**Hand-over after the visit: outdoor patrol robot**

The customer guards fenced yards and car parks. It will run the robots from its own depots and pay for every repair. It wants a four-wheeled security patrol robot that drives taught routes at night and shows the control room who is there. It will take 150 a year.

What it must do:
- Pass straight through a 900 mm gate and a 2.0 m high door. Park in a bay 1.6 m deep.
- Weigh under 170 kg empty, for the van's ramp, and carry 18 kg of extra equipment on its back.
- Patrol at 5 km/h, climb 12° ramps 20 m long, and turn round in a 6 m road without reversing.
- Clear 80 mm debris between its wheels.
- Patrol for 10 hours on one charge at a mean 200 W, on 24 V like the rest of the fleet.
- Work at -25 to +55 °C, IP65.
- Give an all-round picture at all times, plus zoom and heat pictures from above parked cars (1.5 m). These must follow a runner 5 m away and look from 15° down to 80° up.

It must fit the docks already installed. Two sprung contacts lie 110 mm apart across the lane. They stay below 80 mm while the robot drives in, then rise and press upward at 180 to 220 mm above the ground, with 48 V and 21 A. Parking error is 25 mm sideways and 60 mm lengthwise.

Safety: an emergency stop to ISO 13850. A guard must be able to push a dead robot aside, and it must not drive off in that state.

Service: two depot mechanics change the batteries within an hour. Wear parts should be trade items.

Price aim: €30,000 each, with no more than €50,000 of tooling for the whole machine. We build special vehicles, with a welding and machine shop and two fitters for final assembly.

---

**What the yard asks of the wheels**

I size the drive at the brief's limits: 170 kg plus 18 kg of load, or 188 kg. On 12° that needs 188 × 9.81 × sin 12° = 383 N, plus about 36 N of rolling drag. On a 210 mm wheel radius that is 88 Nm.

Four fixed wheels steered like a tank would be the simplest chassis. To pivot on the spot all four slide at the friction limit. With a 930 mm wheelbase and 1,132 mm between diagonally opposite wheels, the drive must supply 0.6 × 1,844 N × 930 / 1,132 × 0.21 m = 191 Nm. That is more than twice the ramp's torque at every corner, and it eats tyres that the customer pays for. So the front wheels steer and the rear ones drive.

Four hub motors would need four controllers and four brakes. A mobility-vehicle transaxle has one 500 W motor, a 40:1 gearbox, a differential and a spring brake. It gives 56 Nm rated and 140 Nm peak, is a trade item, and serves the price. At 455°/s the robot does 6.0 km/h. The ramp lasts about 15 s, which peak torque covers; rated torque alone holds about 7°. The 6 Nm brake gives 240 Nm at the wheels.

Run time is 10 h × 200 W = 2.0 kWh. Two 12 V, 100 Ah lead-acid batteries hold 2.4 kWh and weigh 64 kg. Lithium would be much lighter, but costs more, and in frost either kind needs warming on the dock. I take lead-acid and set it low between the axles, where it also steadies the mast.

**A frame round two batteries**

The batteries take over a third of the mass limit, so the frame is 25.4 mm square 6061 tube, mostly with 2 mm walls, sawn, welded and anodised. Steel of the same section would weigh 2.9 times as much. The upper rails have 4 mm walls, because the mast stands on them. Lugs, bulkheads and shelves are laser-cut sheet, folded where needed, so 150 frames a year need only a jig. Wheelbase is 930 mm and track 646 mm.

The mast's worst load is the lengthwise pull that tips the robot: 1,844 N × 0.465 m / 1.57 m = 546 N at the head. At the foot, 1.0 m lower, that is 546 Nm. The lower tube, 114.3 mm with a 3 mm wall, has a section modulus of 28.4 cm³, so it sees 19 MPa. A 9.5 mm pedestal plate spreads this to both rails.

**Kerbs, bumps and steering**

Each front wheel hangs on two steel wishbones with a coil-over damper on the lower one. The rear axle rides on a welded steel swing arm with two dampers at half its length. For a 3 g drop I put half the weight on each axle. A rear damper then takes 3 × 922 × 270 / 140 / 2 = 2.7 kN.

In front, 1,383 N bends the lower rod end's shank. An M10 with 24 mm of lever would see 1,383 × 24 / 53 = 626 MPa. An M16 with 35 mm sees 1,383 × 35 / 244 = 198 MPa, so the lower joint is M16 and the unsprung upper one M10.

Steering at a standstill needs about 461 N × 0.6 friction × 0.06 m of effective lever = 17 Nm a wheel. Through the 75 mm pitman arm and 100 mm knuckle levers that is some 25 Nm straight ahead, against the worm gearmotor's rated 30 Nm. At full lock the levers shift and it rises to about 33 Nm, which the gearmotor gives only for a moment, within its 50 Nm peak. The worm holds its angle without a brake, and a 50 Nm clutch saves the linkage when a kerb kicks. With the pitman arm at 34° the inner wheel turns 32° and the outer 21°. The tie rods slope like the wishbones, so the wheels keep their toe over bumps.

A folded steel skid plate protects the nose's underside. It is steel because it scrapes on stone.

**Seeing all round, and following a runner**

Six fixed cameras at 60° give the standing picture, and a seventh looks lower ahead. One spinning camera would be cheaper but always blind somewhere. The zoom and thermal cameras share a ball above them. A runner at 5 m/s, 5 m away, crosses at 57°/s; I set both axes to 70°/s.

Pan runs through a slip ring, so it never has to unwind. Its stepper gives 0.16 Nm × 4 through a toothed belt, of which I count on 0.5 Nm. I estimate 0.2 Nm for seal drag and acceleration. Tilt has 0.1 Nm × 4, counted as 0.3 Nm, against an estimated 0.2 Nm for imbalance and seals.

A 100 N shove on the camera, 122 mm above the upper pan bearing, loads the two bearings, 29.5 mm apart, with 514 and 414 N. Each carries over 2 kN standing. The camera housing is sand-cast aluminium, since the modules shed their heat through it and a die would not pay at this volume.

**Skins without hard moulds**

An injection mould for the metre-long hood would swallow the tooling budget. Laid-up fibreglass needs cheap tools but hours of labour on each shell. I form 3 mm ASA over five raised tools: hood, deck, two lower halves and head shell. The shapes therefore have draft and blended creases, and a router trims the four body shells. Small, deep shapes such as the sensor panel, lamp housings, camera pods and yoke are printed in ASA or nylon and painted. Hubs, trunnions and the pan axis's housing and spindle are turned.

**Power, stop and dock**

Two nickel-plated copper plates, 70 × 150 mm and 110 mm apart, face the dock's contacts 202 mm above the ground. They leave 35 mm sideways and 75 mm lengthwise for the parking error.

The latching stop button at the tail goes to a two-channel relay. This opens the contactor, disables both motor drivers and drops the brake. A hand lever on the motor's tail frees the brake for pushing; while it is lifted, its switch holds the relay off. Freed on a 12° ramp, the robot would pull downhill with 383 N, so the lever springs back when let go. The relay still stays off until someone turns the key switch to its sprung reset position: if it closed by itself, the robot could drive at the guard who had just pushed it. The lever must also be worked from a grip at the tail that a guard can hold while pushing. Where that grip sits, and how its cable follows the swing arm, has to be worked out.

The mast harness runs inside the tubes. Motor and brake leads hang in an open loop to the swing arm, so its travel does not pull them.

**Building it and opening it again**

The order is frame, belly and pedestal; steering and front suspension; body halves from the sides; rear arm and wheels; batteries and electronics; tail, mast and deck; head; hood last.

For a battery change, six screws free the hood. The electronics tray unplugs, loses four screws, slides forward and lifts off with its sealed control box shut. Two nuts free the straps, and each 32 kg battery goes straight up between the rails.

**Check against the brief**

- Gate, door, bay: met. 780 mm wide with the wheels straight, 1.77 m with the camera tilted to its highest, about 1.43 m long.
- Mass: not shown yet. My piece-by-piece estimate is nearer 153 kg, against 170 kg; to be weighed. The 133 kg rating is too low and must be corrected.
- 18 kg load: met if it is centred anywhere from the front pair of its four screws to the rear pair. At 3 g, two posts take at most 265 N each. Over the rear pair they have 32 mm of lever on a 50 mm strip of the tray. In 2.3 mm sheet that would reach the yield of some 190 MPa, so the tray is 3 mm, for 0.4 kg more: 265 × 32 / 75 = 113 MPa.
- Speed: met, 6.0 km/h.
- Taught routes and the link to the control room: to be tested. Sensors and 4G router are drawn; the software isn't shown.
- Ramp: met on torque. With half the weight on the driven axle it needs friction of about 0.47, so ice will stop it. The braked rear wheels would slide there too, so the navigation computer must bar ramps in frost until they are reported clear of ice and snow. I ask the customer whether patrols can spare them until then. Nose down, those wheels carry less than half the weight, so their hold on a wet ramp is to be tested.
- Turning: met, 5.4 m across the outer tyre.
- Debris: met. The lower front joints' screws clear 117 mm, and the skid plate's screws about 100 mm at full bump.
- Ten hours: to be tested. On paper new, warm batteries give them at 83% discharge, and such deep cycling shortens their life. Worn below 83 Ah they miss the ten hours, so the maker must say how many nights they last. Missed at -25 °C, where lead-acid loses much of its capacity. The batteries must be warmed on the dock and get removable lagging for the winter. They clear the rails by only 6 mm a side, so most of it must lie outside the frame, and whether it keeps them warm for ten hours has to be worked out.
- IP65: the head, camera and electronic units are sealed; the fan-cooled bay only sheds rain, so the whole body misses it. The sealed units are to be hose-tested. Apart from the batteries, every electrical unit outside the sealed head, camera and control box, the motors, brake and stop button among them, is bought to IP65 or better. The batteries must vent, so I ask the customer whether IP65 on every other electrical unit is enough.
- Heat: to be tested. I estimate the head at 11 K over the outside air, or 66 °C, with cameras good for 70, and the zoom camera at up to 72 °C of its 75. Sun may use up that margin; then they need a sunshade or cameras rated higher. How hot the bay's units and batteries get has still to be worked out.
- Cold: to be tested. The hood shrinks about 2.4 mm more than the frame between its end posts at -25 °C; the holes give little, so its folds must flex. Their strain has to be worked out; if it is too high, the two front holes must become slots.
- All-round view and height: the height is met, with the lower lens of the ball at 1.65 m when level. The all-round picture needs lenses wider than 60° on the six fixed cameras, still to be specified. How far the 0.1 W infrared lights show a person at night is to be tested.
- Following: -20 to +90° is enough, and so is 70°/s while the robot stands. Driving against the runner at 5 km/h it needs (5 + 1.39) / 5 = 1.28 rad/s, or 73°/s, so it must slow down or get a faster pan drive. The torque is to be tested in frost, when the seals drag most. The tilt has no brake and may droop with the power off.
- 24 V and dock: met. The skid plate and the gearbox, about 140 mm up, pass over the lowered contacts.
- Stop: ISO 13850 is not shown yet. The circuit's performance level, at least c, and whether one button at the tail is within reach have to be worked out; then to be tested on the first robot.
- Push-aside: missed until the brake has its grip and the steering a hand crank. The worm keeps the front wheels at their last angle, so a dead robot can only be pushed along that line or curve. The gearmotor needs a hand crank that a guard can reach from outside, for use only with the stop button pressed. Its way out through the nose has still to be drawn.
- Battery change within an hour: to be tested. Dampers, rod ends, bearings, tyres and transaxle are bought units. So are the pivot bushes: turned ones would have to come from us as spares, so the pivot shafts, swing-arm sleeves and pivot tubes are sized for flanged trade bushes of 15 × 17 × 9 mm.
- Price and tooling: not costed; both need quotes before release. The assembly hours are open too: two fitters must finish three robots a week. One driven axle, lead-acid batteries, formed shells and printed small parts serve them.

The model that follows has no brake grip at the tail, no hand crank for the steering, and no winter warming or lagging for the batteries. These, the open sums above and the customer's answers on IP65 and icy ramps hold up its release.

design.py (build123d, millimetres) builds the pieces and their assembly, and ends with product, the parts list, where each made piece names the folder of its shop programs. Its other words: bodies: what moves as one, the first standing still; joins: how the copies of a body hold; joints: a tree, each at 0 in the pose drawn; stops: copies that meet at the end of a range; loops: pins that close a linkage; couples: gears, screws, belts and cables; rolls: how it runs on the floor; springs: their two ends; cables: drawn only; order: each copy with the way it comes from, and how far; show: about six seconds of the product at work; along: threaded on before the wire is fixed; bends: pressed aside as the other moves; yearly: how many are made in a year; spec: the ratings, loads, sizes and flows of such a product; drives: what moves each axis; tools: tool points with their payload; unit: two parts of one bought reducer or screw; tolerances: datums, sizes and fits that matter, by piece. Part 1 of 5:

FILE: design.py
"""Four-wheeled security patrol robot. Origin on the floor under the front axle; the nose points to -y, the robot's left side to +x."""
from contextlib import contextmanager
from functools import cache
from math import acos, atan2, cos, degrees, hypot, radians, sin, sqrt, tan

from build123d import *


BASE = (Align.CENTER, Align.CENTER, Align.MIN)
TOP = (Align.CENTER, Align.CENTER, Align.MAX)
X, Y, Z = Vector(1, 0, 0), Vector(0, 1, 0), Vector(0, 0, 1)
SIDES = (1, -1)  # left, right

THIN, SHEET, THICK, PLATE, HEAVY, SLAB, BLOOM = 1.52, 2.28, 3.04, 4.76, 6.35, 9.53, 15.88  # stock thicknesses
BEND_R = {THIN: 2, SHEET: 3, THICK: 4}
EDGE_BREAK = 0.4  # on cut edges that a hand meets, where the piece is too large to tumble
CLEAR = {2.5: 2.9, 3: 3.4, 4: 4.5, 5: 5.5, 6: 6.6, 8: 9, 10: 10.5}  # clearance holes
PITCH = {2.5: 0.45, 3: 0.5, 4: 0.7, 5: 0.8, 6: 1, 8: 1.25, 10: 1.5, 12: 1.75, 16: 2}


def polar(r, angle, z=0):
    return Vector(r * cos(radians(angle)), r * sin(radians(angle)), z)


def pairs(*points):
    """Each point of the left side and its mirror image."""
    return [Vector(s * p.X, p.Y, p.Z) for p in map(Vector, points) for s in SIDES]


def square(pitch):
    return [at.position for at in GridLocations(pitch, pitch, 2, 2).local_locations]


def both(points):
    """A left half outline (x, y), closed by its mirror image."""
    return [p[:2] for p in points] + [(-p[0], p[1]) for p in reversed(points) if p[0]]


def lathe(*profile):
    """The solid of a profile of (radius, z)."""
    with BuildPart() as part:
        with BuildSketch(Plane.XZ):
            Polygon(*profile, align=None)
        revolve(axis=Axis.Z)
    return part.part


def rod(at, along, d, length, mode=Mode.ADD):
    """A round boss on the piece being built."""
    with Locations(Plane(at, z_dir=along)):
        Cylinder(d / 2, length, align=BASE, mode=mode)


def hole(at, along, d, depth, **more):
    return dict(at=tuple(Vector(at)), along=tuple(Vector(along)), d=d, depth=depth, **more)


def tapped(at, along, size, deep, through=False):
    return hole(at, along, round(size - PITCH[size], 1), deep if through else deep + 3 * PITCH[size], tap=size, tap_depth=deep)


def drill(holes):
    """Cuts holes from the piece being built. Threads stand at their major diameter."""
    cutters = []
    for h in holes:
        sizes = [(h.get("ream", h["d"]), h["depth"])] + ([(h["tap"], h["tap_depth"])] if "tap" in h else [])
        cutters += [Solid.make_cylinder(d / 2, depth, Plane(h["at"], z_dir=h["along"])) for d, depth in sizes]
    add(cutters, mode=Mode.SUBTRACT)


def threads(holes):
    return [{"male": False, "d": h["tap"], "pitch": PITCH[h["tap"]], "from": h["at"], "to": tuple(Vector(h["at"]) + Vector(h["along"]) * h["tap_depth"])} for h in holes if "tap" in h]


def stud(size, start, end):
    return {"male": True, "d": size, "pitch": PITCH[size], "from": tuple(start), "to": tuple(end)}


def beside(line, t):
    """The corners of a line, its directions, and the corners of its parallel on the left."""
    line = [Vector(p) for p in line]
    ways = [(b - a).normalized() for a, b in zip(line, line[1:])]
    return line, ways, [p + Z.cross(u + v) * (t / (1 + u.dot(v))) for p, u, v in zip(line, ways[:1] + ways, ways + ways[-1:])]


def folded(line, t):
    """The section of a bent sheet: line is one face, and the metal lies on its left."""
    line, ways, other = beside(line, t)
    with BuildSketch() as section:
        Polygon(*line, *reversed(other), align=None)
        for k, (u, v) in enumerate(zip(ways, ways[1:]), 1):
            inside, outside = (other[k], line[k]) if u.cross(v).Z > 0 else (line[k], other[k])
            fillet(section.vertices().sort_by_distance(outside)[0], BEND_R[t] + t)
            fillet(section.vertices().sort_by_distance(inside)[0], BEND_R[t])
    return section.sketch


def circles(points, d):
    """Round holes in the sketch being drawn."""
    with Locations(*(tuple(p)[:2] for p in points)):
        Circle(d / 2, mode=Mode.SUBTRACT)


# ---------------------------------------------------------------- standard parts
CAP_HEAD = {2.5: (4.5, 2), 3: (5.5, 2.5), 4: (7, 3), 6: (10, 5), 8: (13, 6), 10: (16, 8)}  # across, key
NUT = {4: (7, 3.2, 5), 6: (10, 5.2, 7), 8: (13, 6.8, 9.2), 10: (16, 8.4, 11.4), 12: (18, 10.8, 14.4), 16: (24, 14.8, 19.1)}  # across flats, hexagon, overall
CLINCH = {3: (4.2, 6.3, 1.5), 4: (5.4, 7.9, 2), 6: (8.7, 11, 4)}  # shank, body, height


def socket(body, top, key, depth):
    with BuildPart() as screw:
        add(body)
        with BuildSketch(Plane.XY.offset(top)):
            RegularPolygon(key / 2, 6, major_radius=False)
        extrude(amount=-depth, mode=Mode.SUBTRACT)
    return screw.part


def shank(d, length):
    return (0, -length), (d / 2 - 0.4, -length), (d / 2, 0.4 - length), (d / 2, 0)


def make_cap_screw(d, length):
    head, key = CAP_HEAD[d]
    return socket(lathe(*shank(d, length), (head / 2, 0), (head / 2, 0.9 * d), (head / 2 - 0.1 * d, d), (0, d)), d, key, 0.55 * d)


def make_button_screw(d, length):
    head, key = {3: (5.7, 2), 4: (7.6, 2.5), 5: (9.5, 3), 6: (10.5, 4)}[d]
    return socket(lathe(*shank(d, length), (head / 2, 0), (head / 2, 0.08 * d), (0.45 * head, 0.22 * d), (0.62 * key, 0.55 * d), (0, 0.55 * d)), 0.55 * d, key, 0.33 * d)


def make_countersunk_screw(d, length):
    return socket(lathe(*shank(d, length)[:-1], (d / 2, -0.62 * d), (1.12 * d, 0), (0, 0)), 0, 4, 0.5 * d)


def make_set_screw(d, length):
    return socket(lathe(*shank(d, length), (0, 0)), 0, d / 2, 0.4 * length)


def make_tapping_screw(d, length):
    with BuildPart() as screw:
        add(lathe((0, -length), (0.1 * d, -length), (d / 2, 0.8 * d - length), (d / 2, 0), (0.95 * d, 0), (0.95 * d, 0.48 * d), (0.62 * d, 0.83 * d), (0, 0.83 * d)))
        with Locations((0, 0, 0.83 * d)), PolarLocations(0, 2, angular_range=180):
            Box(d, 0.2 * d, 0.4 * d, align=TOP, mode=Mode.SUBTRACT)
    return screw.part


def make_nut(d, thin=False):
    flats, high, overall = NUT[d]
    with BuildPart() as nut:
        with BuildSketch():
            RegularPolygon(flats / 2, 6, major_radius=False)
        extrude(amount=d / 2 if thin else high)
        if not thin:
            with Locations((0, 0, high)):
                Cone(0.47 * flats, 0.4 * flats, overall - high, align=BASE)
        Cylinder(d / 2, overall, align=BASE, mode=Mode.SUBTRACT)
    return nut.part


def ring(bore, outside, z0, z1):
    return lathe((bore / 2, z0), (outside / 2, z0), (outside / 2, z1), (bore / 2, z1))


WASHERS = {3: (3.2, 7, 0.5), 4: (4.3, 9, 0.8), 6: (6.4, 12, 1.6), 8: (8.4, 16, 1.6), 10: (10.5, 20, 2), 12: (13, 24, 2.5), 20: (21, 37, 3)}


def make_washer(d):
    return ring(*WASHERS[d][:2], 0, WASHERS[d][2])


def make_threaded_rod(d, length):
    return lathe(*shank(d, length), (0, 0))


def make_o_ring(bore, cord):
    with BuildPart() as seal:
        Torus((bore + cord) / 2, cord / 2)
    return seal.part


def make_insert():
    return ring(4, 5, -4, 0)


def make_magnet():
    return lathe((0, 0), (2, 0), (2, 2), (0, 2))


def make_clinch_nut(d):
    neck, body, high = CLINCH[d]
    return lathe((d / 2, -0.9), (neck / 2, -0.9), (neck / 2, 0), (body / 2, 0), (body / 2, high), (d / 2, high))


def make_grommet(seat, bore, wall):
    """A rubber grommet for a sheet that lies from z = 0 down."""
    r, lip = seat / 2, seat / 2 + 1.2
    return lathe((bore / 2, 2), (lip + 1, 2), (lip + 1, 0), (r, 0), (r, -wall), (lip, -wall), (r, -wall - 2), (bore / 2, -wall - 2))


def make_cable_seal(seat, wall, cables):
    """A split rubber plug for a wall that lies from z = 0 down; cables: where each passes, and its size."""
    r, squeeze = seat / 2, 0.12 * min(seat / 2, 6)
    with BuildPart() as plug:
        add(lathe((0, 1.5), (r + 1.3, 1.5), (r + 1.3, 0), (r + squeeze, 0), (r + squeeze, 0.6 - wall), (r - 0.4, -wall - 0.6), (0, -wall - 0.6)))
        drill([hole(p + Z * 1.5, -Z, d, wall + 3) for p, d in cables])
    return plug.part


BEARINGS = {"6203": (17, 24.4, 40, 12), "6805": (25, 28.8, 37, 7), "6804": (20, 23.8, 32, 7), "6801": (12, 14.9, 21, 5)}  # bore, inner ring, outside, width


def make_bearing_ring(code, outer):
    bore, land, outside, width = BEARINGS[code]
    seat, race, edge = (outside / 2, land / 2 + 0.1, outside / 2 - 0.3) if outer else (bore / 2, land / 2, bore / 2 + 0.3)
    return lathe((race, 0), (edge, 0), (seat, 0.3), (seat, width - 0.3), (edge, width), (race, width))


# ---------------------------------------------------------------- main sizes
WHEELBASE, TYRE_R, TYRE_W, WHEEL_X = 930, 210, 134, 323
MAST_Y = 882

# ---------------------------------------------------------------- frame: welded aluminium tube and plate
TUBE, TUBE_R = 25.4, 2.5
HALF, INSERT_D = TUBE / 2, 11.112
RAIL_X, LOW_Z, HIGH_Z, FRONT_Y, REAR_Y, END_Y = 195, 213 + HALF, 525 + HALF, 254, 599, 975
FRONT_FACE, FLOOR_Z, SHELF_Z = FRONT_Y - HALF, LOW_Z + HALF, HIGH_Z + HALF
BULKHEAD_Y, KEEL_X, KEEL_Z, STEER_Z, POST_X, BEAM_Z, BEAM_X = 70, 35, 142 + HALF, 340, 55, 480 + HALF, 160
BEARER_Y = (330, 545)
CROSS_AT = [(FRONT_Y, LOW_Z), *((y, LOW_Z) for y in BEARER_Y), (FRONT_Y, STEER_Z - HALF), (FRONT_Y, HIGH_Z), (832, HIGH_Z), (END_Y, HIGH_Z)]
PAN_BOLT_Y, TRAY_BOLT_Y, PEDESTAL_BOLT_Y, SKID_BOLT_Y, NOSE_BOLT_X = (295, 510), (390, 680), (850, 930), (-35, 35), 98
BRACE_Z, BRACE_SLOPE, STRUT_X = 365, 50, 78
KEEL = Vector(0, BULKHEAD_Y + HEAVY, KEEL_Z + 4), Vector(0, FRONT_FACE, LOW_Z)
STRUT = Vector(0, HALF, BEAM_Z), Vector(0, FRONT_FACE, HIGH_Z)
BRACE = Vector(0, REAR_Y + HALF, BRACE_Z), Vector(0, REAR_Y + HALF + (HIGH_Z - HALF - BRACE_Z) / tan(radians(BRACE_SLOPE)), HIGH_Z - HALF)
DIAGONAL = Vector(0, FRONT_Y + HALF, HIGH_Z - HALF - 16), Vector(0, REAR_Y - HALF, BRACE_Z - 9)  # its axis meets the rear brace's in the upright
LOWER_PIVOT, UPPER_PIVOT, SWING_PIVOT = Vector(62, 0, 178), Vector(68, 0, 303), Vector(RAIL_X, 660, 200)
LUG_DROP, STEER_Y, STEER_BOLTS = 25, 175, [polar(30, a) for a in (0, 120, 240)]


def sloping(a, b):
    slope = degrees(atan2(b.Z - a.Z, b.Y - a.Y))
    return (b - a).length, slope, slope, []


def crossed(*places):
    return [hole((HALF, 0, z), -X, round(INSERT_D + 0.1, 1), TUBE) for z in places]


TUBES = {  # length, mitre at each end, holes
    "Lower rail": (REAR_Y - FRONT_Y + TUBE, 0, 0, crossed(*(y - FRONT_FACE for y in PAN_BOLT_Y))),
    "Upper rail": (END_Y - FRONT_Y + TUBE, 0, 0, crossed(*(y - FRONT_FACE for y in TRAY_BOLT_Y + PEDESTAL_BOLT_Y))),
    "Cross tube": (2 * RAIL_X - TUBE, 0, 0, []),
    "Frame upright": (HIGH_Z - LOW_Z - TUBE, 0, 0, []),
    "Rear brace": ((BRACE[1] - BRACE[0]).length, BRACE_SLOPE, BRACE_SLOPE - 90, []),
    "Side diagonal": sloping(*DIAGONAL),
    "Keel tube": sloping(*KEEL),
    "Top strut": sloping(*STRUT),
    "Floor tube": (2 * BULKHEAD_Y, 0, 0, crossed(*(y + BULKHEAD_Y for y in SKID_BOLT_Y))),
    "Beam post": (BEAM_Z - HALF - STEER_Z - HEAVY, 0, 0, []),
    "Damper beam": (2 * BEAM_X, 0, 0, crossed(BEAM_X - NOSE_BOLT_X, BEAM_X + NOSE_BOLT_X)),
}
VENT_D, VENT_AT = 5, 16  # a tube that its welds close breathes and drains at both ends
TUBES |= {name: (length, start, end, holes + [hole((0, HALF, z), -Y, VENT_D, TUBE) for z in (VENT_AT, length - VENT_AT)])
          for name, (length, start, end, holes) in TUBES.items() if name not in ("Lower rail", "Upper rail", "Damper beam")}
WALLS = dict.fromkeys(TUBES, 2) | {"Upper rail": 4, "Beam post": 3.2, "Damper beam": 3.2}  # thicker under the mast and between the front dampers
INSERT_HOLES = [tapped(Z * HALF, -Z, 6, 17)]


def make_tube(name):
    length, start, end, holes = TUBES[name]
    with BuildPart() as tube:
        with BuildSketch(Plane.XY.offset(-TUBE)):
            RectangleRounded(TUBE, TUBE, TUBE_R)
            offset(amount=-WALLS[name], mode=Mode.SUBTRACT)
        extrude(amount=length + 2 * TUBE)
        split(bisect_by=Plane((0, 0, 0), z_dir=Z.rotate(Axis.Y, -start)), keep=Keep.TOP)
        split(bisect_by=Plane((0, 0, length), z_dir=Z.rotate(Axis.Y, -end)), keep=Keep.BOTTOM)
        drill(holes)
    return tube.part


def make_frame_insert():
    """Welded through a tube and dressed flush, it takes a screw from one side."""
    with BuildPart() as insert:
        Cylinder(INSERT_D / 2, TUBE)
        drill(INSERT_HOLES)
    return insert.part


def make_bulkhead():
    with BuildPart() as plate:
        with BuildSketch() as face:
            Polygon(*both([(KEEL_X + 19, KEEL_Z - HALF), (80, 164), (80, 194), (66, 216), (66, 268), (86, 290), (86, STEER_Z)]), align=None)
            fillet(face.vertices().filter_by(lambda v: 150 < v.Y < 300), 10)
            with Locations((0, 256)):
                RectangleRounded(80, 110, 15, mode=Mode.SUBTRACT)
            circles(pairs((LOWER_PIVOT.X, LOWER_PIVOT.Z), (UPPER_PIVOT.X, UPPER_PIVOT.Z)), 8.4)
        extrude(amount=HEAVY)
    return plate.part


def make_steering_plate():
    with BuildPart() as plate:
        with BuildSketch():
            with Locations((0, -BULKHEAD_Y - HEAVY)):
                RectangleRounded(160, FRONT_Y + BULKHEAD_Y + HEAVY + 4, 4, align=(Align.CENTER, Align.MIN))
            circles([(0, STEER_Y)], 36.4)
            circles([p + Y * STEER_Y for p in STEER_BOLTS], CLEAR[6])
        extrude(amount=HEAVY)
    return plate.part


def make_damper_lug():
    with BuildPart() as lug:
        with BuildSketch():
            Circle(16)
            Rectangle(32, LUG_DROP + TUBE - 6, align=(Align.CENTER, Align.MIN))
            circles([(0, 0)], CLEAR[10])
        extrude(amount=PLATE)
    return lug.part


def make_pivot_lug():
    """From the lower rail's end back under the tub's rear wall; the origin is on the swing arm's axis."""
    with BuildPart() as lug:
        with BuildSketch() as face:
            Polygon((0, -14), (-60, -14), (-92, 14), (-92, 33), (-50, 33), (-50, 7), (-22, 7), (0, 14), align=None)
            fillet(face.vertices().filter_by(lambda v: v.X < -10), 4)
            Circle(14)
            circles([(0, 0)], 8.4)
        extrude(amount=HEAVY)
    return lug.part


# The side shelf reaches from the uprights to the tub's flat side. It is drawn along that side: x inward, z up.
SIDE_SHELF_Z, SIDE_WALL_Z, SIDE_SPAN = 290, 436, (334, 586)
SIDE_SCREWS = [(y, z) for y in (354, 566) for z in (316, 420)]


def side_frame():
    """On the inner face of the tub's left side, level with the shelf."""
    out = X.rotate(Axis.Z, FLANK_TAPER)
    return Plane(Vector(flank(sum(SIDE_SPAN) / 2, SIDE_SHELF_Z)) - out * SKIN, x_dir=-out, z_dir=Z)


@cache
def make_left_side_shelf():
    frame, long = side_frame(), SIDE_SPAN[1] - SIDE_SPAN[0]
    near, far = (frame.origin.Y + s * long / 2 for s in (-1, 1))
    edge = RAIL_X + HALF
    outline = [(edge, FRONT_FACE + 2), (edge + 30, FRONT_FACE + 2), (345, near + 8), (400, near + 8), (400, far - 8), (310, far - 8), (edge + 20, REAR_Y + HALF - 2), (edge, REAR_Y + HALF - 2)]
    with BuildPart() as shelf:
        extrude(Plane.XZ * folded([(0, SIDE_WALL_Z - SIDE_SHELF_Z), (0, 0), (14, 0)], SHEET), long / 2, both=True)
        with BuildSketch():
            Polygon(*(tuple(frame.to_local_coords(Vector(p)))[:2] for p in outline), align=None)
            with Locations((14, 0)):
                Rectangle(200, 600, align=(Align.MAX, Align.CENTER), mode=Mode.SUBTRACT)
            with Locations((80, 0)):
                RectangleRounded(80, 140, 20, mode=Mode.SUBTRACT)
        extrude(amount=SHEET)
        with BuildSketch(Plane.YZ):
            with Locations((0, 76)):
                RectangleRounded(170, 100, 20)
            with Locations(*(tuple(frame.to_local_coords(Vector(flank(y, z))))[1:] for y, z in SIDE_SCREWS)):
                Circle(CLEAR[4] / 2)
        extrude(amount=SHEET, mode=Mode.SUBTRACT)
    return shelf.part


def make_shelf_gusset():
    """Stands on the lower rail, in line with a cross tube, and carries the side shelf. Drawn in the robot's x and z."""
    inner, outer, reach = RAIL_X - HALF + 3, RAIL_X + HALF, 325
    with BuildPart() as gusset:
        with BuildSketch():
            Polygon((inner, FLOOR_Z), (outer, FLOOR_Z), (outer, LOW_Z - HALF + 3), (outer + 10, LOW_Z - HALF + 3), (reach, SIDE_SHELF_Z - 10), (reach, SIDE_SHELF_Z), (outer, SIDE_SHELF_Z), align=None)
        extrude(amount=THICK / 2, both=True)
    return gusset.part


def mirrored(part, plane=Plane.YZ):
    with BuildPart() as other:
        add(part.mirror(plane), clean=False)
    return other.part


def make_right_side_shelf():
    return mirrored(make_left_side_shelf(), Plane.XZ)


# ---------------------------------------------------------------- belly and battery bay
PAN_Z = LOW_Z - HALF - THIN
BATTERY, BATTERY_AT, BATTERY_PLAY, PAD_T, POST_Y = (171, 330, 220), Vector(90.5, 438), 2, 3, 140
BATTERY_Z = FLOOR_Z + THICK + PAD_T
BATTERY_TOP = BATTERY_Z + BATTERY[2]
PAN_BOLTS = pairs(*((RAIL_X, y) for y in PAN_BOLT_Y))
TIE_DOWNS, RISER = [Vector(0, -75), Vector(0, 75)], (16, 40)  # from the middle of the bay: the straps' rods; slot for the charging leads
CONTACT, CONTACT_AT, INSULATOR_T = (70, 150), Vector(55, 445), 5
CONTACT_SCREWS = [Vector(0, -55), Vector(0, 55)]
INSULATOR_SCREWS = pairs((110, CONTACT_AT.Y - 60), (110, CONTACT_AT.Y + 60))
CONTACT_LEAD = Vector(0, BATTERY_AT.Y - CONTACT_AT.Y)


def belly_pan_blank():
    with BuildPart() as pan:
        with BuildSketch() as face:
            notch = [(RAIL_X + 22, 608), (RAIL_X + 22, 562), (RAIL_X - 22, 562), (RAIL_X - 22, 618)]
            Polygon(*both([(0, FRONT_FACE + 4), (200, FRONT_FACE + 4), (340, 254), (348, 275), (314, 600), *notch, (0, 622)]), align=None)
            fillet(face.vertices().filter_by(lambda v: abs(v.X) > 1), 4)
            circles(PAN_BOLTS, CLEAR[6])
            circles(INSULATOR_SCREWS, CLINCH[4][0])
            with Locations(*pairs(CONTACT_AT)):
                RectangleRounded(36, 136, 12, mode=Mode.SUBTRACT)
        extrude(amount=THIN)
    return pan.part


def make_belly_pan():
    with BuildPart() as pan:
        add(belly_pan_blank())
        chamfer([edge for face in pan.faces().filter_by(Plane.XY) for edge in face.outer_wire().edges()], EDGE_BREAK)
    return pan.part


def make_insulator():
    with BuildPart() as plate:
        with BuildSketch():
            with Locations((0, CONTACT_AT.Y)):
                RectangleRounded(244, 170, 10)
            circles(INSULATOR_SCREWS + [c + p for c in pairs(CONTACT_AT) for p in CONTACT_SCREWS], CLEAR[4])
            circles([c + CONTACT_LEAD for c in pairs(CONTACT_AT)], 8)
        extrude(amount=INSULATOR_T)
    return plate.part


CONTACT_HOLES = [tapped(p + Z * PLATE, -Z, 4, PLATE, through=True) for p in CONTACT_SCREWS]


def make_charging_plate():
    with BuildPart() as plate:
        with BuildSketch():
            RectangleRounded(*CONTACT, 10)
        extrude(amount=PLATE)
        drill(CONTACT_HOLES)
    return plate.part


def make_battery_tray():
    x, y, high = BATTERY_AT.X + BATTERY[0] / 2 + BATTERY_PLAY + THICK, BATTERY[1] / 2 + BATTERY_PLAY + THICK, 45
    flat = BEND_R[THICK] + THICK + 2
    with BuildPart() as tray:
        extrude(Plane.YZ * folded([(-y, high), (-y, 0), (y, 0), (y, high)], THICK), x - flat, both=True)
        extrude(Plane.XZ * folded([(-x, high), (-x, 0), (x, 0), (x, high)], THICK), y - flat, both=True)
        with BuildSketch():
            SlotOverall(RISER[1], RISER[0], rotation=90)
            with Locations(*pairs((BATTERY_AT.X, 0))):
                RectangleRounded(110, 170, 20)
        extrude(amount=THICK, mode=Mode.SUBTRACT)
        drill([hole(p, Z, CLINCH[6][0], THICK) for p in TIE_DOWNS])
    return tray.part


def make_battery_pad():
    with BuildPart() as pad:
        with BuildSketch():
            RectangleRounded(2 * BATTERY_AT.X + BATTERY[0] - 10, BATTERY[1] - 10, 10)
            SlotOverall(RISER[1], RISER[0], rotation=90, mode=Mode.SUBTRACT)
            circles(TIE_DOWNS, 10)
        extrude(amount=PAD_T)
    return pad.part


BUFFER, BUFFER_Z = (300, 25, 3), 30  # foam tape on the tray's walls, squeezed by a third


def make_foam(size):
    with BuildPart() as tape:
        Box(*size, align=BASE)
    return tape.part


def make_battery():
    with BuildPart() as battery:
        Box(*BATTERY, align=BASE)
        fillet(battery.edges().filter_by(Axis.Z), 8)
        chamfer(battery.edges().group_by(Axis.Z)[0] + battery.edges().group_by(Axis.Z)[-1], 3)
        with Locations((0, -POST_Y, BATTERY[2]), (0, POST_Y, BATTERY[2])):
            Cylinder(10, 18, align=BASE)
        with Locations(*((0, s * BATTERY[1] / 2, BATTERY[2] - 28) for s in SIDES)):
            Box(100, 30, 24, mode=Mode.SUBTRACT)  # hand holds
    return battery.part


DIVIDER, DIVIDER_Y, ROD_SLEEVE = (2 * BATTERY_AT.X - BATTERY[0], 50, 180), 120, (6.4, 9, PAD_T + BATTERY[2] - 0.5)  # they keep the cases off each other and off the rods


def make_battery_divider():
    with BuildPart() as divider:
        with BuildSketch():
            RectangleRounded(*DIVIDER[1:], 3)
        extrude(amount=DIVIDER[0] / 2, both=True)
    return divider.part


def make_rod_sleeve():
    return ring(*ROD_SLEEVE[:2], 0, ROD_SLEEVE[2])


TERMINAL_FUSE = (28, 12)  # across, high


def make_terminal_fuse():
    """Clamps round the plus post."""
    with BuildPart() as fuse:
        Box(TERMINAL_FUSE[0], TERMINAL_FUSE[0], TERMINAL_FUSE[1], align=TOP)
        Cylinder(10, TERMINAL_FUSE[1], align=TOP, mode=Mode.SUBTRACT)
    return fuse.part


def make_battery_strap():
    with BuildPart() as strap:
        extrude(Plane.YZ * folded([(-20, 20), (-20, 0), (20, 0), (20, 20)], SHEET), BATTERY_AT.X + 60, both=True)
        drill([hole((0, 0, 0), Z, CLEAR[6], SHEET)])
    return strap.part


# ---------------------------------------------------------------- skid plate and shield
SKID = [(55, KEEL_Z - HALF - SHEET), (-128, KEEL_Z - HALF - SHEET), (-171, 209), (-187, 300), (-131, 356)]  # outer face, (y, z)
SKID_HALF = [(75, 130), (75, 150), (81, 209), (94, 300), (102, 356)]  # half width, z
SHIELD_APEX, SHIELD_LEAN, SHIELD_SWEEP = Vector(0, -176, 311), 9, 23


def skid_face(k):
    """The outer face of the skid plate's k-th facet, with its origin at the lower edge and y up the facet."""
    a, b = (Vector(0, *p) for p in SKID[k:k + 2])
    return Plane(a, x_dir=X, z_dir=X.cross(b - a))


SKID_SCREWS = [(0, 36), (50, 62), (-50, 62)]


def make_skid_plate():
    top = skid_face(3)
    with BuildPart() as plate:
        extrude(Plane.YZ * folded(SKID[::-1], SHEET), 110, both=True)
        with BuildSketch(Plane.XZ):
            Polygon(*both(SKID_HALF), align=None)
        extrude(amount=200, both=True, mode=Mode.INTERSECT)
        with BuildSketch(top):
            Polygon((0, 30), (104, 90), (-104, 90), align=None)
        extrude(amount=5, both=True, mode=Mode.SUBTRACT)
        drill([hole(skid_face(1).from_local_coords(p), -skid_face(1).z_dir, CLEAR[6], SHEET) for p in SKID_SCREWS])
        drill([hole(p, Z, CLEAR[6], SHEET) for p in pairs(*((KEEL_X, y, SKID[0][1]) for y in SKID_BOLT_Y))])
    return plate.part


def make_skid_bracket():
    face = skid_face(1).offset(-SHEET)
    heel, tip = (face.from_local_coords((0, v)) for v in (10, 73))
    with BuildPart() as bracket:
        extrude(Plane.YZ * folded([(tip.Y, tip.Z), (heel.Y, heel.Z), (-BULKHEAD_Y - HEAVY, heel.Z)], THICK), 62, both=True)
        drill([hole(face.from_local_coords(p), -face.z_dir, CLINCH[6][0], THICK) for p in SKID_SCREWS])
    return bracket.part


STAY_Z = 312


def make_skid_stay():
    """Backs the skid plate's top against a knock."""
    long = -BULKHEAD_Y - HEAVY - on(skid_face(3).offset(-SHEET), x=0, z=STAY_Z + PLATE).Y
    with BuildPart() as stay:
        with BuildSketch():
            with Locations((0, -BULKHEAD_Y - HEAVY - long / 2)):
                Rectangle(80, long)
                RectangleRounded(50, long - 30, 10, mode=Mode.SUBTRACT)
        extrude(amount=PLATE)
    return stay.part


def make_shield():
    """One upright fold, drawn along z with the fold's ridge on that axis. Its lower edges stand on the skid plate's top facet."""
    wing = Plane((0, 0, 0), x_dir=polar(1, SHIELD_SWEEP), z_dir=polar(1, SHIELD_SWEEP - 90))
    rest = (Pos(SHIELD_APEX) * Rot(SHIELD_LEAN, 0, 0) * wing.location).inverse() * skid_face(3).location
    seat = Plane(rest)
    low = lambda u: seat.origin.Y - (seat.z_dir.X * (u - seat.origin.X) + seat.z_dir.Z * (-SHEET - seat.origin.Z)) / seat.z_dir.Y
    fold = (BEND_R[SHEET] + SHEET) * tan(radians(SHIELD_SWEEP))
    with BuildPart() as outline:
        with BuildSketch(wing):
            Polygon((-6, low(fold)), (fold, low(fold)), (106, low(106)), (110, 84), (60, 116), (fold, 94), (-6, 94), align=None)
        extrude(amount=6, both=True)
        split(bisect_by=Plane.YZ)
        mirror(about=Plane.YZ)
    with BuildPart() as shield:
        extrude(Plane.XY.offset(-10) * folded([polar(120, 180 - SHIELD_SWEEP), (0, 0), polar(120, SHIELD_SWEEP)], SHEET), 140, dir=Z)
        add(outline.part, mode=Mode.INTERSECT)
    return shield.part


# ---------------------------------------------------------------- body shells
SKIN, CREASE_R, CREASE_W = 3, 15, (3, 12)  # wall; radius of the creases; least and most that a crease takes off each facet
BELLY_Z, DECK_Z, SADDLE_Z, BONNET_Z, COWL_Z, TAIL_Y = 210, 648, 668, 792, 716, 1085
SEAM, PRINT_PLAY = 0.08, 0.15  # left free at a formed shell's trimmed edge, and round a filament print
FLANK_X, FLANK_Y, FLANK_TAPER = 377, 262, 5.5  # the tub's flat side narrows toward the tail
FOOT_Z = 440  # the hood's and the deck's forming tools end here


def flank(y, z):
    return (FLANK_X - (y - FLANK_Y) * tan(radians(FLANK_TAPER)), y, z)


def arch(x, y):
    """The roof of the front wheel arch is one sloping plane."""
    return (x, y, 465 + 0.225 * x + 0.085 * y)


def skirt(crease, edge):
    """Corners and facets from a shell's lowest crease, past its trimmed edge, down to the tool's foot."""
    corners, middle = {}, Vector(0, (edge[0][1] + edge[-1][1]) / 2)
    for k, (c, e) in enumerate(zip(crease, edge)):
        hem = Vector(e) * 2 - Vector(c)
        foot = Vector(hem.X, hem.Y) + (Vector(hem.X * 2, hem.Y) - middle).normalized() * (hem.Z - FOOT_Z) * 0.12
        corners |= {f"L{k}": c, f"M{k}": tuple(hem), f"F{k}": (foot.X, foot.Y, FOOT_Z)}
    bands = [f"{a}{k} {b}{k} {b}{k + 1} {a}{k + 1}" for a, b in ("LM", "MF") for k in range(len(edge) - 1)]
    return corners, bands + [" ".join(f"F{k}" for k in reversed(range(len(edge))))]


# Each shell is given by the corners of its left half and the facets between them, anticlockwise from outside.
HOOD_EDGE = [(0, -287, 763), (134, -218, 760), (179, -170, 714), (243, 0, 698), (276, 62, 656), (373, 256, 524), (339, 627, 551), (173, 766, 654), (0, 776, 654)]
HOOD_LIP = [(0, -281, 779), (129, -213, 775), (171, -164, 731), (235, 4, 716), (266, 71, 674), (361, 262, 545), (328, 620, 569), (164, 750, SADDLE_Z), (0, 759, SADDLE_Z)]
HOOD = {"p0": (0, -212, 808), "p1": (54, -178, 805), "p2": (46, -105, 810), "p3": (0, -92, 811), "c3": (0, 70, BONNET_Z), "s1": (120, -135, BONNET_Z), "s2": (190, -40, BONNET_Z),
        "s3": (204, 62, BONNET_Z), "s4": (207, 130, 772), "c4": (0, 130, 777), "s5": (204, 330, 686), "c5": (0, 330, 688), "s6": (198, 430, SADDLE_Z), "c6": (0, 430, SADDLE_Z)}
HOOD_FACETS = ["L0 L1 p1 p0", "L1 s1 p1", "p0 p1 p2 p3", "p1 s1 p2", "p2 s1 c3", "p3 p2 c3", "s1 s2 s3 c3", "L1 L2 s2 s1", "L2 L3 s2", "L3 L4 s3 s2", "L4 L5 s4 s3",
               "L5 s5 s4", "L5 s6 s5", "L5 L6 L7 s6", "c3 s3 s4 c4", "c4 s4 s5 c5", "c5 s5 s6 c6", "c6 s6 L7 L8"]
DECK_EDGE = [(0, 190, 600), (391, 210, 486), (364, 620, 502), (317, 921, 514), (126, 1122, 606), (0, 1126, 606)]
DECK_LIP = [(0, 200, 630), (385, 218, 507), (357, 620, 528), (310, 917, 540), (119, 1115, 630), (0, 1118, 630)]
DECK = {"t0": (0, 250, DECK_Z), "t1": (158, 250, DECK_Z), "t2": (168, 770, DECK_Z), "t3": (156, 950, DECK_Z), "t4": (88, 1094, DECK_Z), "t5": (0, 1098, DECK_Z)}
DECK_FACETS = [f"t{k} L{k} L{k + 1} t{k + 1}" for k in range(5)] + ["t0 t1 t2 t3 t4 t5"]
DECK_TRIM = [(0, 727, DECK_Z), (150, 725, DECK_Z), (318, 616, 552), (352, 266, 526), (387, 266, 488), DECK_EDGE[3], (161, TAIL_Y, 589), (96, TAIL_Y, DECK_Z), (0, TAIL_Y, DECK_Z)]  # open under the hood
BODY = {
    "c0": (0, -210, 750), "c1": (0, -196, 598), "c2": (0, -223, 508), "c3": arch(0, -200), "c4": arch(0, -168), "c5": (0, -138, 290), "c6": (0, -70, 176), "c7": (0, 250, 155),
    "c8": (0, 618, 155), "c9": (0, 772, 450), "c10": (0, 928, 460), "c11": (0, 1135, 570), "c12": (0, 1135, 645), "c13": (0, 905, 562), "c14": (0, 700, 550), "c15": (0, 290, 548),
    "c16": (0, 100, 690), "c17": (0, 20, 752),  # middle line, round the nose, belly and tail
    "e0": (166, -144.7, 745), "e1": (232, 2, 712), "e2": (264, 68, 666), "e3": (362, 258, 530), "e4": (338, 706, 524), "e5": (303, 914, 536), "e6": (108, 1120, 626),  # under hood and deck
    "k0": (198, -120.5, 618), "k1": (215, -140, 533), "k2": arch(214, -116),  # the chevron's end
    "a0": arch(260, -50), "a1": arch(328, 104), "a2": (366, 194, 455), "a3": (354, 252, 186),  # lip of the wheel arch
    "f0": flank(252, 478), "f1": flank(306, 268), "f2": flank(604, 268), "f3": flank(706, 470), "r0": (316, 604, 186), "r1": (318, 752, 470), "u0": (307, 918, 479.9), "u1": (114, 1120, 571.4),
    "n0": arch(110, -122), "n1": arch(116, -82), "n2": arch(200, -44), "n3": arch(200, 48), "n4": arch(112, 92), "n5": (108, 180, 440),  # neck and damper tower, top
    "m0": (92, -96.9, 300), "m1": (98, -66, 318), "m2": (184, -36, 345), "m3": (184, 40, 345), "m4": (96, 84, 318), "m5": (92, 236, 172), "m6": (86, -58, 190),
}
BODY_FACETS = [
    "c0 c1 k0 e0", "c1 c2 k1 k0", "c2 c3 k2 k1", "k0 k1 a0", "k1 k2 a0", "e0 k0 e1", "k0 a0 e1", "e1 a0 a1", "e1 a1 e2", "e2 a1 f0 e3", "a1 a2 f0", "a2 a3 f1 f0",
    "f0 f1 f2 f3", "f1 a3 r0 f2", "f2 r0 r1 f3", "e3 f0 f3 e4", "f3 r1 e4", "r1 u0 e5 e4", "u0 u1 e6 e5", "r0 c8 c9 r1", "r1 c9 c10 u0", "u0 c10 c11 u1", "u1 c11 c12 e6",
    "c3 c4 n0 n1 n2 n3 n4 a1 a0 k2", "a1 n4 n5 a2", "a2 n5 m5 a3", "c4 c5 m0 n0", "n0 m0 m1 n1", "n1 m1 m2 n2", "n2 m2 m3 n3", "n3 m3 m4 n4", "n4 m4 m5 n5",
    "m1 m4 m3 m2", "m0 m6 m1", "m1 m6 m5 m4", "c5 c6 m6 m0", "c6 c7 m5 m6", "m5 c7 c8 r0", "a3 m5 r0",
    "c0 e0 e1 c17", "c17 e1 e2 c16", "c16 e2 e3 c15", "c15 e3 e4 c14", "c14 e4 e5 c13", "c13 e5 e6 c12"]
BODY_TRIM = [(-260, COWL_Z), (-150, COWL_Z), (0, 703), (66, 658), (250, 528), (266, 505), (300, 498), (620, 503), (914, 515), (TAIL_Y, 599), (TAIL_Y, BELLY_Z),
             (184, BELLY_Z), (146, 330), (110, 352), (70, 366), (44, 394), (-44, 394), (-70, 366), (-95, 352), (-260, 325)]  # seen from the side
SHELLS = {"hood": (HOOD, HOOD_FACETS, skirt(HOOD_LIP, HOOD_EDGE)), "deck": (DECK, DECK_FACETS, skirt(DECK_LIP, DECK_EDGE)), "body": (BODY, BODY_FACETS, ({}, []))}


@cache
def form(name, depth=0):
    """A shell's faceted form with every crease and corner blended: its outer face, or at depth SKIN the face of its tool."""
    corners, facets, (more_corners, more_facets) = SHELLS[name]
    at = {n: Vector(p) for n, p in (corners | more_corners).items()}
    twin = {n: n + "'" if p.X else n for n, p in at.items()}
    at |= {twin[n]: Vector(-p.X, p.Y, p.Z) for n, p in at.items()}
    rings = [f.split() for f in facets + more_facets]
    rings += [[twin[n] for n in reversed(ring)] for ring in rings]
    before, after, normal = {}, {}, {}  # a facet's corner goes by the edge (a, b) that leaves it
    for ring in rings:
        whole = sum((at[a].cross(at[b]) for a, b in zip(ring, ring[1:] + ring[:1])), Vector())
        for k, a in enumerate(ring):
            p, b = ring[k - 1], ring[(k + 1) % len(ring)]
            before[a, b], after[p, a] = p, b
            normal[a, b] = ((at[b] - at[a]).cross(at[p] - at[a]) if len(ring) == 4 else whole).normalized()
    way = {(a, b): (at[b] - at[a]).normalized() for a, b in before}
    across = {(a, b): (a, after[b, a]) for a, b in before}
    width = {e: min(max(CREASE_R * tan(radians(normal[e].get_angle(normal[across[e]])) / 2), CREASE_W[0]), CREASE_W[1]) for e in before}
    sine = {(a, b): way[a, b].cross(way[a, p]).dot(normal[a, b]) for (a, b), p in before.items()}
    run = {}  # how far along each crease the corner's blend reaches
    for (a, b), other in across.items():
        need = max(width[a, before[a, b]] / max(abs(sine[a, b]), 0.5), width[other] / max(abs(sine[other]), 0.5))
        run[a, b] = min(need, 0.4 * (at[b] - at[a]).length)
    ridge = {e: at[e[0]] + way[e] * run[e] - (normal[e] + normal[o]) * (depth / (1 + normal[e].dot(normal[o]))) for e, o in across.items()}
    start = {}  # where the blends leave each facet's corner
    for (a, b), p in before.items():
        u, v = way[a, b], way[a, p]
        inward = u * run[a, b] + v * run[a, p] if sine[a, b] > 0.5 or u.dot(v) > 0 else normal[a, b].cross(u - v).normalized() * max(width[a, b], width[a, p])
        start[a, b] = at[a] + inward - normal[a, b] * depth
    inner = {(a, b): (ridge[a, b] + ridge[a, p]) / 2 for (a, b), p in before.items()}
    middle = {a: sum(near, Vector()) / len(near) for a in at for near in [[p for e, p in inner.items() if e[0] == a]]}

    def blend(corner, crease, other):
        return [start[corner], (start[corner] + ridge[crease]) / 2, (start[corner] + start[other] + ridge[crease] * 2) / 4]

    faces = []
    for (a, b), p in before.items():
        e, far = (a, b), (b, after[a, b])
        out, back = blend(e, e, across[e]), blend(e, (a, p), (a, p))
        faces.append(Face.make_bezier_surface([out, blend(far, (b, a), (b, a))]))
        faces.append(Face.make_bezier_surface([out, [back[1], inner[e], (inner[e] + inner[across[e]]) / 2], [back[2], (inner[e] + inner[a, p]) / 2, middle[a]]]))
    for ring in rings:
        q = [start[e] for e in zip(ring, ring[1:] + ring[:1])]
        twisted = len(q) == 4 and abs((q[3] - q[0]).dot(normal[ring[1], ring[2]])) > 1e-6
        faces.append(Face.make_bezier_surface([q[:2], q[:1:-1]]) if twisted else Face(Wire.make_polygon(q)))
    return Solid(Shell(faces)).fix()


def facet(names):
    """The outer face of a flat facet of the lower body."""
    a, b, c = (Vector(BODY[n]) for n in names.split())
    return Plane(a, z_dir=(b - a).cross(c - a))


def on(plane, x=None, y=None, z=None):
    """The point of a plane that has the two coordinates given."""
    free = X if x is None else Y if y is None else Z
    p = Vector(x or 0, y or 0, z or 0)
    return p + free * ((plane.origin - p).dot(plane.z_dir) / free.dot(plane.z_dir))


def through(plane, d, **where):
    """A hole through the lower body's wall, square to a facet."""
    return hole(on(plane, **where) + plane.z_dir, -plane.z_dir, d, SKIN + 2)


CHEVRON, CORNER, TEMPLE, CHEEK, COWL, FLANK = (facet(f) for f in ("c1 c2 k1", "k0 k1 a0", "k0 a0 e1", "e1 a0 a1", "c0 c1 k0", "f0 f1 f2"))
SONAR_D, SONARS = 18, [(CHEVRON, dict(x=33, z=540)), (CORNER, dict(y=-106, z=558))]
LAMP_AT, LAMP_SCREWS, LAMP_LEAD = Vector(320, -50, 577), [dict(y=-10, z=577), dict(y=34, z=577)], dict(y=12, z=577)
EYE_AT, EYE_SCREWS, EYE_LEAD = Vector(218, -142, 652), [dict(y=-60, z=636), dict(y=-60, z=654), dict(y=-36, z=661)], dict(y=-37, z=643)
EYE_WAY_D = 7  # for a stereo camera's lead, through its pod and the body
NOSE_WALL_Y, NOSE_POSTS, NOSE_LEAD = -108, [(90, 650), (90, 692)], (27, 681)
DAMPER_L, REAR_DAMPER_L, REAR_DAMPER_TOP = 260, 285, Vector(RAIL_X, 800, HIGH_Z - HALF - LUG_DROP)  # the rear ones stand upright, half way along the swing arm
MOTOR_LEAD_AT, MOTOR_LEAD_D, TAIL_FLOOR = Vector(50, 812, 470), 24, facet("r1 c9 c10")
NECK, TUB_BACK, TAIL_SLOPE = (facet(f) for f in ("c4 c5 m0", "c8 c9 r1", "c10 c11 u1"))
# Straps behind the seam line the halves up and screw them together; a hanger under each upper rail carries the tail
STRAP_HALF, STRAP_T, STRAP_SCREW_X, HANGER_AT = 19, 15, 11, dict(x=RAIL_X, y=909)
STRAPS = {  # along the seam; screws
    "Nose strap": ([on(COWL, x=0, z=668), *(BODY[f"c{k}"] for k in range(1, 5)), on(NECK, x=0, z=380)], [(COWL, dict(z=655)), (NECK, dict(z=392))]),
    "Tub strap": ([on(TUB_BACK, x=0, z=245), BODY["c9"], on(TAIL_FLOOR, x=0, y=880)], [(TUB_BACK, dict(z=260)), (TUB_BACK, dict(z=400)), (TAIL_FLOOR, dict(y=865))]),
    "Tail strap": ([on(TAIL_SLOPE, x=0, y=y) for y in (945, 1070)], [(TAIL_SLOPE, dict(y=y)) for y in (960, 1055)])}
SEAM_SCREWS = [(plane, where | dict(x=STRAP_SCREW_X)) for _, screws in STRAPS.values() for plane, where in screws]
# A filter fan in each half of the tail's floor blows up into the bay; the air leaves under the lips of hood and deck
FAN, FAN_RIM, FAN_HOLE, FILTER_T = (80, 25, 71.5), 2, 4.4, 9  # across, deep, pitch of its through holes
FAN_BORE, FAN_SCREWS = FAN[0] - 2 * FAN_RIM, square(FAN[2])
FAN_AT = Plane(on(TAIL_FLOOR, x=105, y=858), x_dir=Y.cross(TAIL_FLOOR.z_dir), z_dir=TAIL_FLOOR.z_dir)
BODY_HOLES = [
    *(through(plane, CLEAR[4], **where) for plane, where in SEAM_SCREWS), through(TAIL_FLOOR, CLEAR[6], **HANGER_AT),
    *(hole(FAN_AT.from_local_coords(p + Z), -FAN_AT.z_dir, d, SKIN + 2) for points, d in (([Vector()], FAN_BORE), (FAN_SCREWS, CLEAR[4])) for p in points),
    *(through(FLANK, CLEAR[4], y=y, z=z) for y, z in SIDE_SCREWS), *(through(plane, SONAR_D, **where) for plane, where in SONARS),
    *(through(CHEEK, CLEAR[4], **where) for where in LAMP_SCREWS), through(CHEEK, 8, **LAMP_LEAD),
    *(through(TEMPLE, CLEAR[4], **where) for where in EYE_SCREWS), through(TEMPLE, EYE_WAY_D, **EYE_LEAD),
    *(hole(on(COWL, x=x, z=z) - Y * 6, Y, 12.5, 15) for x, z in NOSE_POSTS), through(COWL, 20, x=NOSE_LEAD[0], z=NOSE_LEAD[1]),
    hole(REAR_DAMPER_TOP - Z * 50, Z, 44, 34), hole(MOTOR_LEAD_AT - Z * 25, Z, MOTOR_LEAD_D, 25)]
HOOD_POSTS = pairs((143, -50, BONNET_Z), (150, 700, SADDLE_Z))
DECK_POSTS, ANTENNAS = pairs((112, 870, DECK_Z)), [Vector(146, 812, DECK_Z), Vector(110, 930, DECK_Z)]
PAYLOAD_Y, PAYLOAD_POST_X = 560, 160  # a bar under the saddle; a load is bolted to its two screws and to the two posts behind
PAYLOAD_SCREWS, PAYLOAD_POSTS = pairs((120, PAYLOAD_Y, SADDLE_Z)), pairs((PAYLOAD_POST_X, PAYLOAD_Y))
DECK_MAST_HOLE, ROUTER_D = 118, 12.7


def trim_plane(a, b):
    """The hood and the deck are drawn standing on their straight side edges, as they stand on the router."""
    return Plane((0, *a[1:]), x_dir=X, z_dir=X.cross(Vector(b) - Vector(a)))


def local(plane, points):
    return [plane.to_local_coords(Vector(p)) for p in points]


def plan(plane, edge, first, last):
    """The left half of a shell's outline, run out past the side edge between two of its corners."""
    points = local(plane, edge)
    past = lambda k, other: points[k] + (points[k] - points[other]).normalized() * 24
    return [tuple(p)[:2] for p in (*points[:first], past(first, first - 1), past(last, last + 1), *points[last + 1:])]


def downward(plane, points, d):
    return [hole(top, low - top, d, SKIN + 2) for p in points for top, low in [local(plane, (p + Z, p))]]


HOOD_PLANE, DECK_PLANE = trim_plane(*HOOD_EDGE[5:7]), trim_plane(*DECK_EDGE[2:4])
HOOD_PLAN, DECK_PLAN = plan(HOOD_PLANE, HOOD_EDGE, 5, 6), plan(DECK_PLANE, DECK_TRIM, 4, 5)
HOOD_HOLES = downward(HOOD_PLANE, HOOD_POSTS + PAYLOAD_SCREWS, CLEAR[6])
DECK_HOLES = downward(DECK_PLANE, DECK_POSTS, CLEAR[6]) + downward(DECK_PLANE, ANTENNAS, 12.5)
DECK_PORT = tuple(local(DECK_PLANE, [(0, MAST_Y, DECK_Z)])[0])[:2]


def shell(name, outline, way, holes, plane=Plane.XY):
    """The wall of a form, trimmed to an outline and drilled."""
    with BuildPart() as wall:
        extrude(outline, 400, dir=way)
        add(form(name).moved(plane.location.inverse()), mode=Mode.INTERSECT, clean=False)
        add(form(name, SKIN).moved(plane.location.inverse()), mode=Mode.SUBTRACT, clean=False)
        drill(holes)
    return wall.part


def make_hood():
    with BuildSketch() as outline:
        Polygon(*both(HOOD_PLAN), align=None)
    return shell("hood", outline.sketch, Z, HOOD_HOLES, HOOD_PLANE)


def make_deck():
    with BuildSketch() as outline:
        Polygon(*both(DECK_PLAN), align=None)
        fillet([outline.vertices().sort_by_distance(p)[0] for p in pairs(*DECK_PLAN[1:3])], ROUTER_D / 2)
        circles([DECK_PORT], DECK_MAST_HOLE)
    return shell("deck", outline.sketch, Z, DECK_HOLES, DECK_PLANE)


@cache
def make_left_body():
    with BuildSketch(Plane.YZ.offset(SEAM)) as outline:
        Polygon(*BODY_TRIM, align=None)
    return shell("body", outline.sketch, X, BODY_HOLES)


def make_right_body():
    return mirrored(make_left_body())


def make_strap(name):
    line, screws = STRAPS[name]
    line, _, inner = beside([tuple(p)[1:] for p in line], STRAP_T)
    with BuildPart() as strap:
        with BuildSketch(Plane.YZ):
            Polygon(*line, *reversed(inner), align=None)
        extrude(amount=STRAP_HALF, both=True)
        add(form("body", SKIN + PRINT_PLAY), mode=Mode.INTERSECT)
        drill([hole(at.origin, -at.z_dir, PILOT[4.2], STRAP_T + 5) for plane, where in screws for s in SIDES for at in [facing(plane, s, x=STRAP_SCREW_X, **where)]])
    return strap.part

HANGER_FOOT = on(TAIL_FLOOR, **HANGER_AT) - TAIL_FLOOR.z_dir * (SKIN + SEAM)
HANGER_MITRE = TAIL_FLOOR.z_dir.get_angle(-Z)
HANGER_L = (HIGH_Z - HALF - HANGER_FOOT.Z) / cos(radians(HANGER_MITRE))


def make_tail_hanger():
    """Stands square on the tail's floor, and is mitred to the rail."""
    with BuildPart() as hanger:
        Cylinder(POST_D / 2, HANGER_L + 2, align=BASE)
        split(bisect_by=Plane((0, 0, HANGER_L), z_dir=Z.rotate(Axis.Y, -HANGER_MITRE)), keep=Keep.BOTTOM)
        drill(post_holes(HANGER_L)[:1])
    return hanger.part


def make_fan(side, deep, pitch):
    """Its frame with the motor on four struts; it stands on z = 0."""
    with BuildPart() as fan:
        with BuildSketch():
            RectangleRounded(side, side, 4)
            circles([(0, 0)], side - 2 * FAN_RIM)
            circles(square(pitch), FAN_HOLE)
        extrude(amount=deep)
        with Locations((0, 0, deep)):
            Cylinder(0.225 * side, deep - 2, align=TOP)
            with PolarLocations(0, 2, angular_range=180):
                Box(side - 2, 4, 0.12 * deep, align=TOP)
        with Locations((0, 0, deep / 2)), PolarLocations(0.325 * side, 7):
            Box(0.24 * side, 0.72 * deep, 1.2, rotation=(35, 0, 0))
    return fan.part


def make_fan_filter():
    with BuildPart() as guard:
        with BuildSketch():
            RectangleRounded(FAN[0] + 4, FAN[0] + 4, 6)
            circles(FAN_SCREWS, CLEAR[4])
            with GridLocations(0, 8, 1, 8):
                SlotOverall(62, 5, mode=Mode.SUBTRACT)
        extrude(amount=FILTER_T)
        Cylinder(FAN_BORE / 2, FILTER_T - 2, align=BASE, mode=Mode.SUBTRACT)  # holds the mat
    return guard.part


HATCH_SEAL, HATCH_SEAL_Y = (320, 20, 17.6), 738  # a hollow D, 22 high and drawn as the hood squeezes it: a dam behind the hatch


def make_hatch_seal():
    long, wide, high = HATCH_SEAL
    with BuildPart() as seal:
        with BuildSketch(Plane.YZ) as section:
            Rectangle(wide, high, align=(Align.CENTER, Align.MIN))
            fillet(section.vertices().group_by(Axis.Y)[-1], wide / 2 - 1)
            offset(amount=-2, mode=Mode.SUBTRACT)
        extrude(amount=long / 2, both=True)
    return seal.part


# ---------------------------------------------------------------- side panels: flat, z outward, y up
PANEL_T, PANEL_R, PANEL_EDGE, GROOVE_D, GROOVE_DEEP, INSERT_HOLE = 6, 18, 2, 7.938, 2.5, (5, 4.5)
PANEL = [(272, 456), (320, 280), (598, 280), (690, 460)]
GROOVE, GROOVE_R = [(270, 464), (376, 356), (660, 338)], 110


def panel_frame():
    return Plane(flank(FLANK_Y, 0), x_dir=Y.rotate(Axis.Z, FLANK_TAPER), z_dir=FLANK.z_dir)


def on_panel(y, z):
    return (y - FLANK_Y) / cos(radians(FLANK_TAPER)), z


def panel_outline():
    with BuildSketch() as outline:
        Polygon(*(on_panel(*p) for p in PANEL), align=None)
        fillet(outline.vertices(), PANEL_R)
    return outline.sketch


def groove_path():
    with BuildLine(Plane.XY.offset(PANEL_T - GROOVE_DEEP + GROOVE_D / 2)) as path:
        FilletPolyline(*(on_panel(*p) for p in GROOVE), radius=GROOVE_R)
    return path.wire()


PANEL_HOLES = [hole(on_panel(*p), Z, *INSERT_HOLE) for p in SIDE_SCREWS]  # flat-bottomed, so that the outer face stays whole


@cache
def make_left_side_panel():
    path = groove_path()
    with BuildPart() as panel:
        extrude(panel_outline(), PANEL_T)
        chamfer(panel.edges().group_by(Axis.Z)[-1], PANEL_EDGE)
        with BuildSketch(Plane(path @ 0, z_dir=path % 0)):
            Circle(GROOVE_D / 2)
        sweep(path=path, mode=Mode.SUBTRACT)
        drill(PANEL_HOLES)
    return panel.part


def make_right_side_panel():
    return mirrored(make_left_side_panel())


# ---------------------------------------------------------------- nose: sensor panel, lamps, stereo pods
PRINT_WALL, PILOT = 3, {2.2: 1.7, 2.9: 2.3, 4.2: 3.3}
WINDOW_FACE = Plane((0, -233, 644), z_dir=(0.46, -1, -0.2))
LENS_FACE = Plane((0, -268, 720), z_dir=(0.47, -1, -0.1))
WINDOW, WINDOW_X, WINDOW_Z = (52, 36), (38, 141), 672
EMITTER_X, EMITTER_Z, EMITTER_D = (22, 54, 86, 118), 738, 10


def facing(plane, side, **where):
    """A frame on a face of the left side or on its mirror image, z outward and y up."""
    p, n = on(plane, **where), plane.z_dir
    p, n = Vector(side * p.X, p.Y, p.Z), Vector(side * n.X, n.Y, n.Z)
    return Plane(p, x_dir=Z.cross(n), z_dir=n)


WINDOWS = [facing(WINDOW_FACE, s, x=x, z=WINDOW_Z) for x in WINDOW_X for s in SIDES]
EMITTERS = [facing(LENS_FACE, s, x=x, z=EMITTER_Z) for x in EMITTER_X for s in SIDES]


def block(corners):
    """A faceted block from the corners of its left half."""
    with BuildPart() as solid:
        ConvexPolyhedron([*corners, *((-p[0], p[1], p[2]) for p in map(tuple, corners) if p[0])])
    return solid.part


def make_sensor_panel():
    windows = [on(WINDOW_FACE, x=x, z=z) for x, z in ((0, 644), (181, 646), (171, 704), (150, 722), (0, 722))] + [(0, -207, 600), (178, -136, 634), (0, -150, 600), (178, -110, 634), (181, -110, 646), (171, -110, 704), (150, -110, 722)]
    lenses = [on(LENS_FACE, x=x, z=z) for x, z in ((0, 720), (134, 720), (148, 728), (122, 757), (0, 757))] + [(0, -243, 703), (140, -179, 703), (148, -150, 728), (122, -150, 757), (140, -150, 703)]
    room = [on(WINDOW_FACE.offset(-PRINT_WALL), x=x, z=z) for x, z in ((0, 646), (172, 648), (164, 700), (128, 716), (0, 716))] + [(0, -190, 620), (172, -100, 648), (164, -100, 700), (128, -100, 716)]
    gallery = [on(LENS_FACE.offset(-7), x=x, z=z) for x, z in ((0, 724), (130, 724), (128, 746), (0, 752))] + [(0, -236, 708), (126, -178, 708), (130, -100, 724), (118, -100, 752)]
    with BuildPart() as panel:
        add([block(windows), block(lenses)])
        add([block(room), block(gallery)], mode=Mode.SUBTRACT)
        add(form("body", -PRINT_PLAY), mode=Mode.SUBTRACT)
        for x, y, z in pairs(*((x, on(WINDOW_FACE.offset(-1), x=x + 6, z=z).Y + 1, z) for x, z in NOSE_POSTS)):
            rod((x, y, z), Y, 12, NOSE_WALL_Y - PRINT_PLAY - y)
            add(Solid.make_cylinder(6, 7, Plane((x, y, z), z_dir=-Y)) & block(windows))
            drill([hole((x, NOSE_WALL_Y, z), -Y, PILOT[4.2], 16)])
        with BuildSketch(*WINDOWS):
            RectangleRounded(WINDOW[0] - 5.6, WINDOW[1] - 5.6, 4)
        extrude(amount=-PRINT_WALL - 0.5, mode=Mode.SUBTRACT)
        with BuildSketch(*WINDOWS):
            RectangleRounded(WINDOW[0] + 0.4, WINDOW[1] + 0.4, 6)
        extrude(amount=-1.5, mode=Mode.SUBTRACT)
        with BuildSketch(*WINDOWS):
            RectangleRounded(WINDOW[0] + 5, WINDOW[1] + 5, 8)
        extrude(amount=-1, taper=60, mode=Mode.SUBTRACT)
        with Locations(*EMITTERS):
            Cone(EMITTER_D / 2 + 1.5, 11, 4, align=TOP, mode=Mode.SUBTRACT)
            Cylinder(EMITTER_D / 2 + 0.1, 9, align=TOP, mode=Mode.SUBTRACT)
    return panel.part


def make_range_sensor():
    with BuildPart() as sensor:
        with BuildSketch():
            RectangleRounded(*WINDOW, 6)
        extrude(amount=-1.5)
        with BuildSketch(Plane.XY.offset(-1.5)):
            RectangleRounded(WINDOW[0] - 6, WINDOW[1] - 6, 4)
        extrude(amount=-12)
    return sensor.part


def make_emitter():
    """A lensed LED in its collar, which seats on z = 0."""
    with BuildPart() as led:
        add(lathe((0, -8), (EMITTER_D / 2, -8), (EMITTER_D / 2, 0), (EMITTER_D / 2 + 1.2, 0), (EMITTER_D / 2 + 1.2, 0.8), (0, 0.8)))
        with Locations((0, 0, -1.5)):
            Sphere(4.8)
    return led.part


def make_sonar():
    return lathe((0, -16), (SONAR_D / 2 - 0.6, -16), (SONAR_D / 2 - 0.05, -14), (SONAR_D / 2 - 0.05, 0), (11, 0), (10.5, 1.6), (7.5, 1.6), (7.5, 1.2), (0, 1.2))


def octagon(wide, high, corner):
    with BuildSketch() as face:
        Rectangle(wide, high)
        chamfer(face.vertices(), corner)
    return face.sketch


def blind_pilots(plane, screws, deep):
    return [hole(on(plane, **where) - plane.z_dir, plane.z_dir, PILOT[4.2], deep + 1) for where in screws]


LAMP = (54, 48, 24)
